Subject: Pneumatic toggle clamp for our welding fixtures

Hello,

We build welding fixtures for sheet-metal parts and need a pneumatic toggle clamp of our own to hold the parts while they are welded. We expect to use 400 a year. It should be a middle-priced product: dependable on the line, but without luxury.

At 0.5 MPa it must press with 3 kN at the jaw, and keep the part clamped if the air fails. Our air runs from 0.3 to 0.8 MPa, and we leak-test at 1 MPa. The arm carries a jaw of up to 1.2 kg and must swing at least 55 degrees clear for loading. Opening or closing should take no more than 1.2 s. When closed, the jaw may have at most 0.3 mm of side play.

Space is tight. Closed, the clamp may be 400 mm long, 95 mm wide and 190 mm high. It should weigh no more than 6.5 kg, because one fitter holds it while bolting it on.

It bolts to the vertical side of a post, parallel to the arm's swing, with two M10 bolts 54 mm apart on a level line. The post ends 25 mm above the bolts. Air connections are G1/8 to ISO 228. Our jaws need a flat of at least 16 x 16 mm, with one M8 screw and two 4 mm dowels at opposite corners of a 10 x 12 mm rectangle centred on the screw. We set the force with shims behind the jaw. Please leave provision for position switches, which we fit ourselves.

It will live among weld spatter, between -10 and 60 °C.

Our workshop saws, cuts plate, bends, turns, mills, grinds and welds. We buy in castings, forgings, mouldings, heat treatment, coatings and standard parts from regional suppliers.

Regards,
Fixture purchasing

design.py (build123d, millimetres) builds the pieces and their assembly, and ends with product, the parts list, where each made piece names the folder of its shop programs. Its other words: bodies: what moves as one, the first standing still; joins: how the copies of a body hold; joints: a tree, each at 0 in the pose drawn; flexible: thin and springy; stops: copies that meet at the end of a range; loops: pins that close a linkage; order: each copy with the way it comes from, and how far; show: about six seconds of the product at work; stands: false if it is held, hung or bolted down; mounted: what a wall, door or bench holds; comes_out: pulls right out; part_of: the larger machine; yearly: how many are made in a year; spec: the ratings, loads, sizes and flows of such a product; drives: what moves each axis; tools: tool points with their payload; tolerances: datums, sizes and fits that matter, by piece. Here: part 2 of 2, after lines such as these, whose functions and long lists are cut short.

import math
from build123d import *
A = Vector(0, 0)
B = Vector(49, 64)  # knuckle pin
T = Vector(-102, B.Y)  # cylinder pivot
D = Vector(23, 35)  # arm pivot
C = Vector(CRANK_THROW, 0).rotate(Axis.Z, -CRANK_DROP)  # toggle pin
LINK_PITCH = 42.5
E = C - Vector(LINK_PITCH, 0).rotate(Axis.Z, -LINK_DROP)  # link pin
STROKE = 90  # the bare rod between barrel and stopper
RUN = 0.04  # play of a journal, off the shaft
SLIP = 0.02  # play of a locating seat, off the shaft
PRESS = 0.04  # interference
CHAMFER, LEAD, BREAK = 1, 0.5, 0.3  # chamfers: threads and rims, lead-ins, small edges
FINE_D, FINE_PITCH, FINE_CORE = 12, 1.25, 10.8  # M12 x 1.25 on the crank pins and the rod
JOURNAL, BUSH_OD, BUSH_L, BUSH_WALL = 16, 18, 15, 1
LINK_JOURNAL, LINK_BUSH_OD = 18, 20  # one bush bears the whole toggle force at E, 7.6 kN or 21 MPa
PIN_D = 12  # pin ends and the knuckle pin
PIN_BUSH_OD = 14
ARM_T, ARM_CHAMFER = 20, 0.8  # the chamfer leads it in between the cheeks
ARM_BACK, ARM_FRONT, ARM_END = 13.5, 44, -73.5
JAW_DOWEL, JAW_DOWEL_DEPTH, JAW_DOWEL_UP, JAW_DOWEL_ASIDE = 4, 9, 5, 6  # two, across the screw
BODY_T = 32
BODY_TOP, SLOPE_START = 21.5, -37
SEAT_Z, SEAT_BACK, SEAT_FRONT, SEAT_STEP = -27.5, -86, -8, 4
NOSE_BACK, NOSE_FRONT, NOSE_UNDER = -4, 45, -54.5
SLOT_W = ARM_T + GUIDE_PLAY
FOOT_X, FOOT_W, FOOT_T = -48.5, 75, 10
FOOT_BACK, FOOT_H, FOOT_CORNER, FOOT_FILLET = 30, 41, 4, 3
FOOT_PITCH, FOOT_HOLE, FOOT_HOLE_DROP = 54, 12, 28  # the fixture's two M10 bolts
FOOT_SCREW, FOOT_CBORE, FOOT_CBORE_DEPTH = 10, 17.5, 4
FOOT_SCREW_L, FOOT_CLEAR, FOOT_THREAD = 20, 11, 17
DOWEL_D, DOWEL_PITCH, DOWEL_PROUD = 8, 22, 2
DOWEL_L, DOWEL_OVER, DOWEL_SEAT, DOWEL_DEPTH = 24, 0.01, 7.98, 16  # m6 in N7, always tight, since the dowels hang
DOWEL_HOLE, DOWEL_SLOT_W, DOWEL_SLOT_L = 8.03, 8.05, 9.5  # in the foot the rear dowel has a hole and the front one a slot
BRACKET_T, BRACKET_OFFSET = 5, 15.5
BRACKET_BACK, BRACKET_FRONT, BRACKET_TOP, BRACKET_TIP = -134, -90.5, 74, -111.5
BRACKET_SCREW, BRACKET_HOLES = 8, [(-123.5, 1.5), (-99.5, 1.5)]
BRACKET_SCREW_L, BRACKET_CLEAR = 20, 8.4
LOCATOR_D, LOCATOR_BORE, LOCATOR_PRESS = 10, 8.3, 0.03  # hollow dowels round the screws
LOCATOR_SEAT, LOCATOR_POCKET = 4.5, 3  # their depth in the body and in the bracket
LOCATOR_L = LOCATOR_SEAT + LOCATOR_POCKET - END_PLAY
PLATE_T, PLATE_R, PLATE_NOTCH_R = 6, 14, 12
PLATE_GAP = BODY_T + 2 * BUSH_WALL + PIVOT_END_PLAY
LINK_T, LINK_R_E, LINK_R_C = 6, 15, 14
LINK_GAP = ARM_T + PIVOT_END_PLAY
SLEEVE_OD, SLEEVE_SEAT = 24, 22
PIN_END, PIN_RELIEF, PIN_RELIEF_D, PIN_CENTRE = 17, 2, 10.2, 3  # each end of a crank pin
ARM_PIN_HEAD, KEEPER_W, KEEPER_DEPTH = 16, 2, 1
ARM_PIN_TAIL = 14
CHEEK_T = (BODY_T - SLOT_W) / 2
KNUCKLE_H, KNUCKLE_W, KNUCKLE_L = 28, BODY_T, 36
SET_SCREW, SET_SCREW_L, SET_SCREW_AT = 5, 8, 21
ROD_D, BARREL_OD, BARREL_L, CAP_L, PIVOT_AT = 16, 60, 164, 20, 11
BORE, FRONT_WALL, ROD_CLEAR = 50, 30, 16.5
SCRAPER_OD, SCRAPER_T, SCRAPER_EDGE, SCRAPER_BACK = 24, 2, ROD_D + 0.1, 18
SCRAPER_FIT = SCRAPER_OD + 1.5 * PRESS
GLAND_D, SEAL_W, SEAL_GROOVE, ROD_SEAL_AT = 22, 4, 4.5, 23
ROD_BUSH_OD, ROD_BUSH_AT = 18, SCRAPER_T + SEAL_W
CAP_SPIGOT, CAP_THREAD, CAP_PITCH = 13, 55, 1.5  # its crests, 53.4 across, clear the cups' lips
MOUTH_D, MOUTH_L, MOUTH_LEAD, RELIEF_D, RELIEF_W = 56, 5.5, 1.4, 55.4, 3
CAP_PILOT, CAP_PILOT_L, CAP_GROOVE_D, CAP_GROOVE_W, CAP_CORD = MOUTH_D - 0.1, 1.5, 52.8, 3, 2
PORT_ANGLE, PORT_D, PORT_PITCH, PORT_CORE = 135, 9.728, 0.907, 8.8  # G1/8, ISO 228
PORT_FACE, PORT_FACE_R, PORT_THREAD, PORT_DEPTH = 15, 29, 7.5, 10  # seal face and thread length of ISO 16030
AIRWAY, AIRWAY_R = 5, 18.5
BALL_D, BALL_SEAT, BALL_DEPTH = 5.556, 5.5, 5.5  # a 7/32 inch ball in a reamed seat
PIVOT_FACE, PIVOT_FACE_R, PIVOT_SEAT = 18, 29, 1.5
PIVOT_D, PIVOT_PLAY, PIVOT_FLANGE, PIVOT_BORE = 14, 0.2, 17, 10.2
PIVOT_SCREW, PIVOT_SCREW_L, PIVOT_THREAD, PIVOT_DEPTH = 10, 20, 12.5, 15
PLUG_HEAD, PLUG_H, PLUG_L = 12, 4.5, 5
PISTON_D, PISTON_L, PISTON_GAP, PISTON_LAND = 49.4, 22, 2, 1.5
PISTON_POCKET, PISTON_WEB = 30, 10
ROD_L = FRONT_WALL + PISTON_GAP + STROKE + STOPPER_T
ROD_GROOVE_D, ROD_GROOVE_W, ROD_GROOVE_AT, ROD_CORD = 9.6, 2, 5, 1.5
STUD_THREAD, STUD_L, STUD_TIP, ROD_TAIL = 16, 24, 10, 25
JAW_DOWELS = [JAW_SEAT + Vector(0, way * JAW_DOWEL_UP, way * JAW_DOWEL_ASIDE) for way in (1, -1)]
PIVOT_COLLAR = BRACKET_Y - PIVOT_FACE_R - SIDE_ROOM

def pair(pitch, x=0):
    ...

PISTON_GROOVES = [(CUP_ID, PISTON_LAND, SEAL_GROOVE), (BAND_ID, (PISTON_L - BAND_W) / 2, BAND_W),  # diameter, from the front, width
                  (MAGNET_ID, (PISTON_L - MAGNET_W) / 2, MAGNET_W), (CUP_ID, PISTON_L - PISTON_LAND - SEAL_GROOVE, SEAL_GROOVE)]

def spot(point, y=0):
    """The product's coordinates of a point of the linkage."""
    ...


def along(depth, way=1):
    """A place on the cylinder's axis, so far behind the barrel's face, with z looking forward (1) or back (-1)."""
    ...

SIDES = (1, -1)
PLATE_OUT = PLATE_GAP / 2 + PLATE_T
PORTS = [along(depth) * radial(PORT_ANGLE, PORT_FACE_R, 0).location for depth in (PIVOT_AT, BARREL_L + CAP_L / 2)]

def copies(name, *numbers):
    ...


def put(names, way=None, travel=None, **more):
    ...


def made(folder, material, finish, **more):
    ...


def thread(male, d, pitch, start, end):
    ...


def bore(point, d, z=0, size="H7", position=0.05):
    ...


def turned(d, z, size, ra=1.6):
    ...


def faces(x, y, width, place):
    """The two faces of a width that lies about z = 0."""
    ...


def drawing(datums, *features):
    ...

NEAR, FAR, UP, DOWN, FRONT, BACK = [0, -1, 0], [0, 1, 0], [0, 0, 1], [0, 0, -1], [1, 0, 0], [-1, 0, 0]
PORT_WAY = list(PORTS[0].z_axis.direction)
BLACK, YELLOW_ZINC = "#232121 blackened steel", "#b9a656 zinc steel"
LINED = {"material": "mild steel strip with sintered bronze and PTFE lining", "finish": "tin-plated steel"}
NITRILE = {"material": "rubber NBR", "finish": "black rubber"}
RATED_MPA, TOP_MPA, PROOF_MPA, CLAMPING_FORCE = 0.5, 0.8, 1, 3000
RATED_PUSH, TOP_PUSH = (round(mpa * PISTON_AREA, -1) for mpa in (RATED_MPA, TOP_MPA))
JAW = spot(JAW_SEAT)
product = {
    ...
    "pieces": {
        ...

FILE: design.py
        "Piston rod": made("piston_rod", "steel C45", "chrome", threads=[
            thread(True, FINE_D, FINE_PITCH, [0, 0, ROD_L + STUD_THREAD], [0, 0, ROD_L + PIN_RELIEF]),
            thread(True, FINE_D, FINE_PITCH, [0, 0, -ROD_TAIL], [0, 0, LEAD - PISTON_WEB - PIN_RELIEF])]),
        "Pivot sleeve": made("pivot_sleeve", "phosphor bronze", "bronze"),
        "Scraper": made("scraper", "phosphor bronze", "bronze"),
        "Dowel": {"bought": "hardened dowel pin 8 m6 x 24, steel, ISO 8734", "material": "hardened steel, 60 HRC", "finish": "ground steel", "grams": 9.5},
        "Foot screw, thread lock": {"bought": f"ISO4762 M{FOOT_SCREW}x{FOOT_SCREW_L}", "finish": YELLOW_ZINC},
        "Bracket screw, thread lock": {"bought": f"ISO4762 M{BRACKET_SCREW}x{BRACKET_SCREW_L}", "finish": YELLOW_ZINC},
        "Pivot screw, thread lock": {"bought": f"ISO7380 M{PIVOT_SCREW}x{PIVOT_SCREW_L}", "finish": BLACK},
        "Set screw, thread lock": {"bought": f"ISO4026 M{SET_SCREW}x{SET_SCREW_L}", "finish": BLACK},
        "Thin nut, thread lock": {"bought": "ISO4035 M12x1.25", "finish": YELLOW_ZINC},
        "Piston nut, thread lock": {"bought": "ISO4032 M12x1.25", "finish": YELLOW_ZINC},
        "Lock washer": {"bought": "spring lock washer M12, DIN 127 B, 12.2 x 21.1 x 2.5", "material": "spring steel", "finish": BLACK, "grams": 4},
        "Stopper pin": {"bought": "slotted spring pin ISO 8752 3 x 12, heavy duty, 6.32 kN", "material": "spring steel", "finish": "oiled spring steel", "grams": 0.4, "flexible": True},
        "Washer": {"bought": "ISO7089 M12", "finish": YELLOW_ZINC},
        "Split pin": {"bought": "split pin 3.2 x 20, legs wrapped round a 12 mm pin, zinc-plated steel", "material": "mild steel", "finish": YELLOW_ZINC, "grams": 1.4},
        "Pivot bush": {"bought": "flanged composite bush 16 x 18 x 15, flange 24", **LINED, "grams": 7.5},
        "Sleeve bush": {"bought": "wrapped composite bush 16 x 18 x 15", **LINED, "grams": 6.01},
        "Arm bush": {"bought": "wrapped composite bush 16 x 18 x 20, length +0/-0.3", **LINED, "grams": 8.01},
        "Link bush": {"bought": "wrapped composite bush 18 x 20 x 20, length +0/-0.3", **LINED, "grams": 8.95},
        "Knuckle bush": {"bought": "wrapped composite bush 12 x 14 x 15", **LINED, "grams": 4.59},
        "Rod bush": {"bought": "wrapped composite bush 16 x 18 x 15", **LINED, "grams": 6.01},
        "Rod seal": {"bought": "pneumatic U-cup rod seal 16 x 22 x 4, NBR, 16 bar", **NITRILE, "grams": 0.7},
        "Wiper": {"bought": "rod wiper 16 x 22 x 4, NBR", **NITRILE, "grams": 0.7},
        "Piston seal": {"bought": "pneumatic U-cup piston seal 50 x 42 x 4, NBR, 16 bar", **NITRILE, "grams": 2.4},
        "Wear band": {"bought": "slit piston wear band 50 x 47 x 6.8, filled PTFE", "material": "PTFE", "finish": "brown plastic", "grams": 3.5, "flexible": True},
        "Magnet band": {"bought": "slit rubber-bonded ferrite magnet band 46.8 x 41 x 3.8", "material": "rubber NBR with ferrite", "finish": "dark grey rubber", "grams": 5.4},
        "Cap O-ring": {"bought": "ORING 52.5x2", **NITRILE},
        "Piston O-ring": {"bought": "ORING 9.5x1.5", **NITRILE},
        "Sealing ball": {"bought": f"BALL {BALL_D}"},
        "Port plug": {"bought": "protective port plug G1/8, polyethylene, hexagon socket 5", "material": "LDPE", "finish": "black plastic", "grams": 0.9,
                      "threads": [thread(True, PORT_D, PORT_PITCH, [0, 0, 0], [0, 0, -PLUG_L])]},
    },
    "bodies": {  # the knuckle pin and its washer float, and are counted with a neighbour
        "frame": ["Body-1"],
        "cylinder": ["Barrel-1", "Scraper-1", "Wiper-1", "Rod bush-1", "Rod seal-1", "Sealing ball-1", "Rear cap-1", "Cap O-ring-1",
                     *copies("Pivot sleeve", 1, 2), *copies("Pivot screw, thread lock", 1, 2)],
        "rod": ["Piston rod-1", "Piston-1", "Piston O-ring-1", "Washer-2", "Piston nut, thread lock-1", *copies("Piston seal", 1, 2), "Magnet band-1", "Wear band-1",
                "Stopper-1", "Stopper pin-1", "Knuckle-1", *copies("Knuckle bush", 1, 2), "Set screw, thread lock-1"],
        "crank": [*copies("Crank plate", 1, 2), *copies("Crank pin", 1, 2), *copies("Lock washer", 1, 2, 3, 4), *copies("Thin nut, thread lock", 1, 2, 3, 4),
                  "Knuckle pin-1", "Washer-1", "Split pin-1"],
        "links": [*copies("Toggle link", 1, 2), "Link pin-1", "Stop sleeve-1", *copies("Sleeve bush", 1, 2)],
        "arm": ["Arm-1", "Arm bush-1", "Link bush-1"],
        "front plug": ["Port plug-1"],
        "rear plug": ["Port plug-2"],
    },
    "joins": [
        *[[name, "Body-1", "press"] for name in [*copies("Pivot bush", 1, 2), *copies("Dowel", 1, 2), *copies("Locating sleeve", 1, 2, 3, 4), "Arm pin-1"]],
        ["Body-1", "Arm pin-1", "stake"],
        *[[name, "Near bracket-1", "press"] for name in copies("Locating sleeve", 1, 2)],
        *[[name, "Far bracket-1", "press"] for name in copies("Locating sleeve", 3, 4)],
        *[[name, "Stop sleeve-1", "press"] for name in [*copies("Sleeve bush", 1, 2), *copies("Toggle link", 1, 2)]],
        *[[name, "Link pin-1", "press"] for name in copies("Toggle link", 1, 2)],
        *[[name, "Arm-1", "press"] for name in ("Arm bush-1", "Link bush-1")],
        *[[name, "Knuckle-1", "press"] for name in [*copies("Knuckle bush", 1, 2), "Stopper pin-1"]],
        *[[name, "Barrel-1", "press"] for name in ("Rod bush-1", "Scraper-1", "Sealing ball-1")],
        ["Stopper-1", "Piston rod-1", "press"],
    ],
    "joints": [
        {"name": "cylinder pivot", "type": "hinge", "on": "frame", "moves": "cylinder", "at": spot(T), "axis": NEAR},
        {"name": "piston", "type": "slide", "on": "cylinder", "moves": "rod", "at": spot(T), "axis": FRONT, "range": [-STROKE, 0]},
        {"name": "crank", "type": "hinge", "on": "frame", "moves": "crank", "at": spot(A), "axis": NEAR},
        {"name": "toggle", "type": "hinge", "on": "crank", "moves": "links", "at": spot(C), "axis": NEAR},
        {"name": "arm", "type": "hinge", "on": "frame", "moves": "arm", "at": spot(D), "axis": NEAR},
        *[{"name": plug, "type": "screw", "on": "cylinder", "moves": plug, "at": list(port.position), "axis": PORT_WAY, "pitch": PORT_PITCH,
           "range": [0, 360 * math.ceil(PLUG_L / PORT_PITCH)], "comes_out": True} for plug, port in zip(("front plug", "rear plug"), PORTS)],
    ],
    "loops": [{"between": ["rod", "crank"], "at": spot(B), "axis": NEAR}, {"between": ["links", "arm"], "at": spot(E), "axis": NEAR}],
    "stops": [{"joint": "piston", "at": 0, "between": ["Stop sleeve-1", "Arm-1"]}, {"joint": "piston", "at": -STROKE, "between": ["Stopper-1", "Barrel-1"]}],
    "drives": [{"joint": "piston", "by": ["Barrel-1", "Piston-1"], "rated": RATED_PUSH, "peak": TOP_PUSH, "speed": 90}],  # these are the push, and the pull is a tenth less
    "tools": [{"on": "Arm-1", "at": JAW, "payload_kg": 1.2}],  # the user's jaw
    # Tightening in N m: bracket and pivot screws 20, foot screws 45, thin nuts 25, piston nut and knuckle 20, rear cap 60 (the barrel held by its pivot seats), set screw 3.
    "order": [
        {"group": "piston unit", "steps": [
            put("Piston rod-1"), put("Piston O-ring-1", BACK, 25), put("Piston-1", BACK, 30), put("Washer-2", BACK, 20), put("Piston nut, thread lock-1", BACK, 20),
            put("Magnet band-1", in_place="opened"), put("Wear band-1", in_place="opened"), put("Piston seal-1", FRONT, 170), put("Piston seal-2", BACK, 15)]},
        {"group": "cap unit", "steps": [put("Rear cap-1"), put("Cap O-ring-1", FRONT, 20)]},
        {"group": "knuckle unit", "steps": [put("Knuckle-1"), put("Knuckle bush-1", NEAR, 20), put("Knuckle bush-2", FAR, 20), put("Stopper-1", BACK, 10), put("Stopper pin-1", BACK, 25)]},
        {"group": "air cylinder", "steps": [
            put("Barrel-1"), put("Sealing ball-1", FRONT, 10),
            put("Rod seal-1", BACK, 150),  # it is folded, and opens in its groove
            put("Rod bush-1", FRONT, 25), put("Wiper-1", FRONT, 10), put("Scraper-1", FRONT, 10), put("@piston unit", BACK, 300),
            put("@knuckle unit", FRONT, 45), put("Set screw, thread lock-1", UP, 12),  # the key holds the rod through the open barrel
            put("@cap unit", BACK, 20), put("Pivot sleeve-1", NEAR, 10), put("Pivot sleeve-2", FAR, 10), put(copies("Port plug", 1, 2), PORT_WAY, 12)]},  # leak-tested at 1 MPa before the plugs go in
        {"group": "sleeve unit", "steps": [put("Stop sleeve-1"), put("Sleeve bush-1", NEAR, 20), put("Sleeve bush-2", FAR, 20)]},
        {"group": "far link", "steps": [put("Toggle link-2"), put("Link pin-1", NEAR, 10), put("@sleeve unit", NEAR, 10)]},
        {"group": "arm unit", "steps": [
            put("Arm-1"), put(["Arm bush-1", "Link bush-1"], NEAR, 25), put("@far link", FAR, 30), put("Toggle link-1", NEAR, 10)]},
        put("Body-1"), put("Pivot bush-1", NEAR, 20), put("Pivot bush-2", FAR, 20), put(copies("Dowel", 1, 2), DOWN, 20),
        put("Foot-1", DOWN, 45), put(copies("Foot screw, thread lock", 1, 2), DOWN, 25),
        put("@arm unit", FRONT, 45), put("Arm pin-1", NEAR, 35), put(copies("Crank pin", 1, 2), NEAR, 55),
        put("Crank plate-1", NEAR, 20), put(copies("Lock washer", 1, 3), NEAR, 15), put(copies("Thin nut, thread lock", 1, 3), NEAR, 12),
        put("Crank plate-2", FAR, 20), put(copies("Lock washer", 2, 4), FAR, 15), put(copies("Thin nut, thread lock", 2, 4), FAR, 12),
        put("@air cylinder", UP, 50), put("Knuckle pin-1", FAR, 60), put("Washer-1", NEAR, 12),
        put("Split pin-1", in_place="opened"),  # it goes in straight, then its legs are bent
        put(copies("Locating sleeve", 1, 2), NEAR, 10), put("Near bracket-1", NEAR, 15), put([*copies("Bracket screw, thread lock", 1, 2), "Pivot screw, thread lock-1"], NEAR, 25),
        put(copies("Locating sleeve", 3, 4), FAR, 10), put("Far bracket-1", FAR, 15), put([*copies("Bracket screw, thread lock", 3, 4), "Pivot screw, thread lock-2"], FAR, 25),
    ],
    "show": [{"move": {"piston": -STROKE}, "seconds": 1.5}, {"move": {"piston": 0}, "seconds": 1.5},
             {"move": {"piston": -STROKE}, "seconds": 1.5}, {"move": {"piston": 0}, "seconds": 1.5}],
    "tolerances": {  # the pivots' distances set how far the toggle rests past centre; the widths set each pivot's end play
        "Body": drawing([[FOOT_X, SEAT_Z, 0], [FOOT_X, BODY_TOP / 2, BODY_T / 2]], bore(A, BUSH_OD), bore(D, ARM_PIN_TAIL, 2 - BODY_T / 2), bore(D, ARM_PIN_HEAD, BODY_T / 2 - 3),
                        *(bore(p, LOCATOR_D, s * (BODY_T - LOCATOR_SEAT) / 2, position=0.03) for p in BRACKET_HOLES for s in SIDES),
                        *(bore((x, SEAT_Z + DOWEL_DEPTH / 2), DOWEL_SEAT, position=0.1) for x in pair(DOWEL_PITCH, FOOT_X)),
                        *faces(FOOT_X, BODY_TOP / 2, BODY_T, 0.05), *faces(D.X, NOSE_UNDER + 10, SLOT_W, 0.025)),
        "Foot": drawing([[0, 0, 0], [0, FOOT_BACK, -FOOT_T]], bore((-DOWEL_PITCH / 2, 0), DOWEL_HOLE, -FOOT_T / 2, position=0.1),
                        *({"at": [DOWEL_PITCH / 2, s * DOWEL_SLOT_W / 2, -FOOT_T / 2], "place": 0.015} for s in SIDES)),
        **{f"{name} bracket": drawing([[BRACKET_TIP, 0, 0], [BRACKET_HOLES[0][0] + LOCATOR_D / 2, BRACKET_HOLES[0][1], s * LOCATOR_POCKET / 2]],
                                      *(bore(p, LOCATOR_D, s * LOCATOR_POCKET / 2, position=0.03) for p in BRACKET_HOLES), bore(T, PIVOT_D, s * (BRACKET_OFFSET + BRACKET_T / 2), "H8"))
           for name, s in zip(("Near", "Far"), SIDES)},
        "Locating sleeve": drawing([[LOCATOR_D / 2 - LEAD, 0, LOCATOR_L / 2]], turned(LOCATOR_D + LOCATOR_PRESS, 0, "js6")),
        "Arm": drawing([[D.X, ARM_END / 2, ARM_T / 2], [ARM_BACK, ARM_END / 2, 0]], bore(D, BUSH_OD), bore(E, LINK_BUSH_OD), *faces(D.X, ARM_END / 2, ARM_T, 0.01),
                       *(bore(p + Vector(JAW_DOWEL_DEPTH / 2, 0), JAW_DOWEL) for p in JAW_DOWELS)),
        "Crank plate": drawing([[B.X, 0, PLATE_T / 2], [PIN_D / 2, 0, 0]], *(bore(p, PIN_D) for p in (A, B, C))),
        "Toggle link": drawing([[LINK_PITCH / 2, 0, LINK_T / 2], [PIN_D / 2, 0, 0]], bore((0, 0), PIN_D), bore((LINK_PITCH, 0), SLEEVE_SEAT)),
        "Stop sleeve": drawing([[SLEEVE_OD / 2 - LEAD, 0, LINK_GAP / 2], [BUSH_OD / 2, 0, 0]], bore((0, 0), BUSH_OD), *faces(SLEEVE_OD / 2 - LEAD, 0, LINK_GAP, 0.03),
                               *(turned(SLEEVE_SEAT + PRESS, s * (LINK_GAP + LINK_T) / 2, "js6") for s in SIDES)),
        "Crank pin": drawing([[(JOURNAL - RUN) / 2, 0, 0], [PIN_D / 2 + 1, 0, PLATE_GAP / 2]], turned(JOURNAL - RUN, 0, "js6", 0.4), *faces(PIN_D / 2 + 1, 0, PLATE_GAP, 0.03),
                             *(turned(PIN_D - SLIP, s * (PLATE_GAP + PLATE_T) / 2, "js6") for s in SIDES)),
        "Link pin": drawing([[(LINK_JOURNAL - RUN) / 2, 0, 0], [PIN_D / 2 + 1, 0, LINK_GAP / 2]], turned(LINK_JOURNAL - RUN, 0, "js6", 0.4), *faces(PIN_D / 2 + 1, 0, LINK_GAP, 0.03),
                            *(turned(PIN_D + PRESS, s * (LINK_GAP + LINK_T) / 2, "js6") for s in SIDES)),
        "Arm pin": drawing([[(JOURNAL - RUN) / 2, 0, -BODY_T / 2]], turned(JOURNAL - RUN, -BODY_T / 2, "js6", 0.4),
                           turned(ARM_PIN_HEAD - SLIP, -CHEEK_T / 2, "js6"), turned(ARM_PIN_TAIL + PRESS, CHEEK_T / 2 - BODY_T, "js6")),
        "Knuckle pin": drawing([[(PIN_D - RUN) / 2, 0, PLATE_OUT]], turned(PIN_D - RUN, PLATE_OUT, "js6", 0.4)),
        "Knuckle": drawing([[-KNUCKLE_L, -KNUCKLE_H / 3, 0], [-KNUCKLE_L / 2, 0, KNUCKLE_W / 2]], bore((0, 0), PIN_BUSH_OD, position=0.1)),
        "Barrel": drawing([[0, -BORE / 2, 0], [BORE / 2, 0, -BARREL_L / 2]], turned(BORE, -BARREL_L / 2, "H9", 0.4),  # sizes hold after anodising
                          bore((0, 0), ROD_BUSH_OD, -ROD_BUSH_AT - BUSH_L / 2), turned(SCRAPER_OD, -SCRAPER_T / 2, "H7"), turned(GLAND_D, -SCRAPER_T - SEAL_W / 2, "H9"),
                          turned(GLAND_D, -ROD_SEAL_AT - SEAL_GROOVE / 2, "H9"), turned(MOUTH_D, MOUTH_L - 2 - BARREL_L, "H8"),
                          bore(Vector(AIRWAY_R, 0).rotate(Axis.Z, PORT_ANGLE), BALL_SEAT, -BALL_DEPTH / 2, position=0.2),
                          *(bore((s * (PIVOT_FACE_R - PIVOT_SEAT / 2), 0), PIVOT_D, -PIVOT_AT, position=0.1) for s in SIDES)),
        "Rear cap": drawing([[BARREL_OD / 2 - 1, 0, 0], [CAP_PILOT / 2, 0, CAP_PILOT_L / 2]], turned(CAP_PILOT, CAP_PILOT_L / 2, "h9"), turned(CAP_GROOVE_D, CAP_PILOT_L + CAP_GROOVE_W / 2, "h9")),
        "Scraper": drawing([[SCRAPER_BACK / 2 + 1, 0, -SCRAPER_T]], turned(SCRAPER_FIT, -SCRAPER_T / 2, "js7"), turned(SCRAPER_EDGE, -LEAD / 2, "H9")),
        "Piston": drawing([[ROD_D, 0, 0], [PIN_D / 2, 0, -PISTON_WEB / 2]], turned(PIN_D, -PISTON_WEB / 2, "H8"),
                          *(turned(d, -start - LEAD, "h9") for d, start, _ in PISTON_GROOVES)),
        "Piston rod": drawing([[(ROD_D - RUN) / 2, 0, ROD_L / 2], [PIN_D / 2 + 1, 0, 0]], turned(ROD_D - RUN, ROD_L / 2, "js7", 0.2),  # sizes hold after plating
                              turned(PIN_D - SLIP, -ROD_GROOVE_AT / 2, "js6"), turned(ROD_GROOVE_D, -ROD_GROOVE_AT - ROD_GROOVE_W / 2, "h9")),
        "Pivot sleeve": drawing([[PIVOT_BORE / 2 + 1, 0, -PIVOT_SEAT]], turned(PIVOT_D - RUN, -PIVOT_SEAT / 2, "js7"), turned(PIVOT_D - PIVOT_PLAY, PIVOT_COLLAR + BRACKET_T / 2, "js8")),
    },
    "stands": False,
    "mounted": ["Foot-1"],
    "part_of": "welding fixture",
    "spec": {
        "grams": 5000,
        "celsius": [-10, 60],
        "mates": [["Barrel-1", "G1/8"], ["Rear cap-1", "G1/8"], ["Foot-1", f"holes {FOOT_PITCH}"]],
        "work": [{"drive": "piston", "by": "fluid", "out": "arm", "travel": 60, "rated": RATED_PUSH}],  # the jaw gives 300 N when open and the clamping force in its last millimetre, which stands under loads
        "loads": [{"on": "Arm-1", "newtons": CLAMPING_FORCE, "way": FRONT, "at": JAW}, {"in": "Barrel-1", "bar": 10 * PROOF_MPA}],
        "flows": [{"of": "air", "bar": 10 * TOP_MPA, "in": list((port * Pos(0, 0, 1 - PORT_DEPTH)).position), "out": list((along(depth) * Pos(0, AIRWAY_R)).position), "bore": 4}
                  for port, depth in zip(PORTS, (FRONT_WALL + PISTON_GAP / 2, BARREL_L - 2 * CAP_SPIGOT))],
    },
}
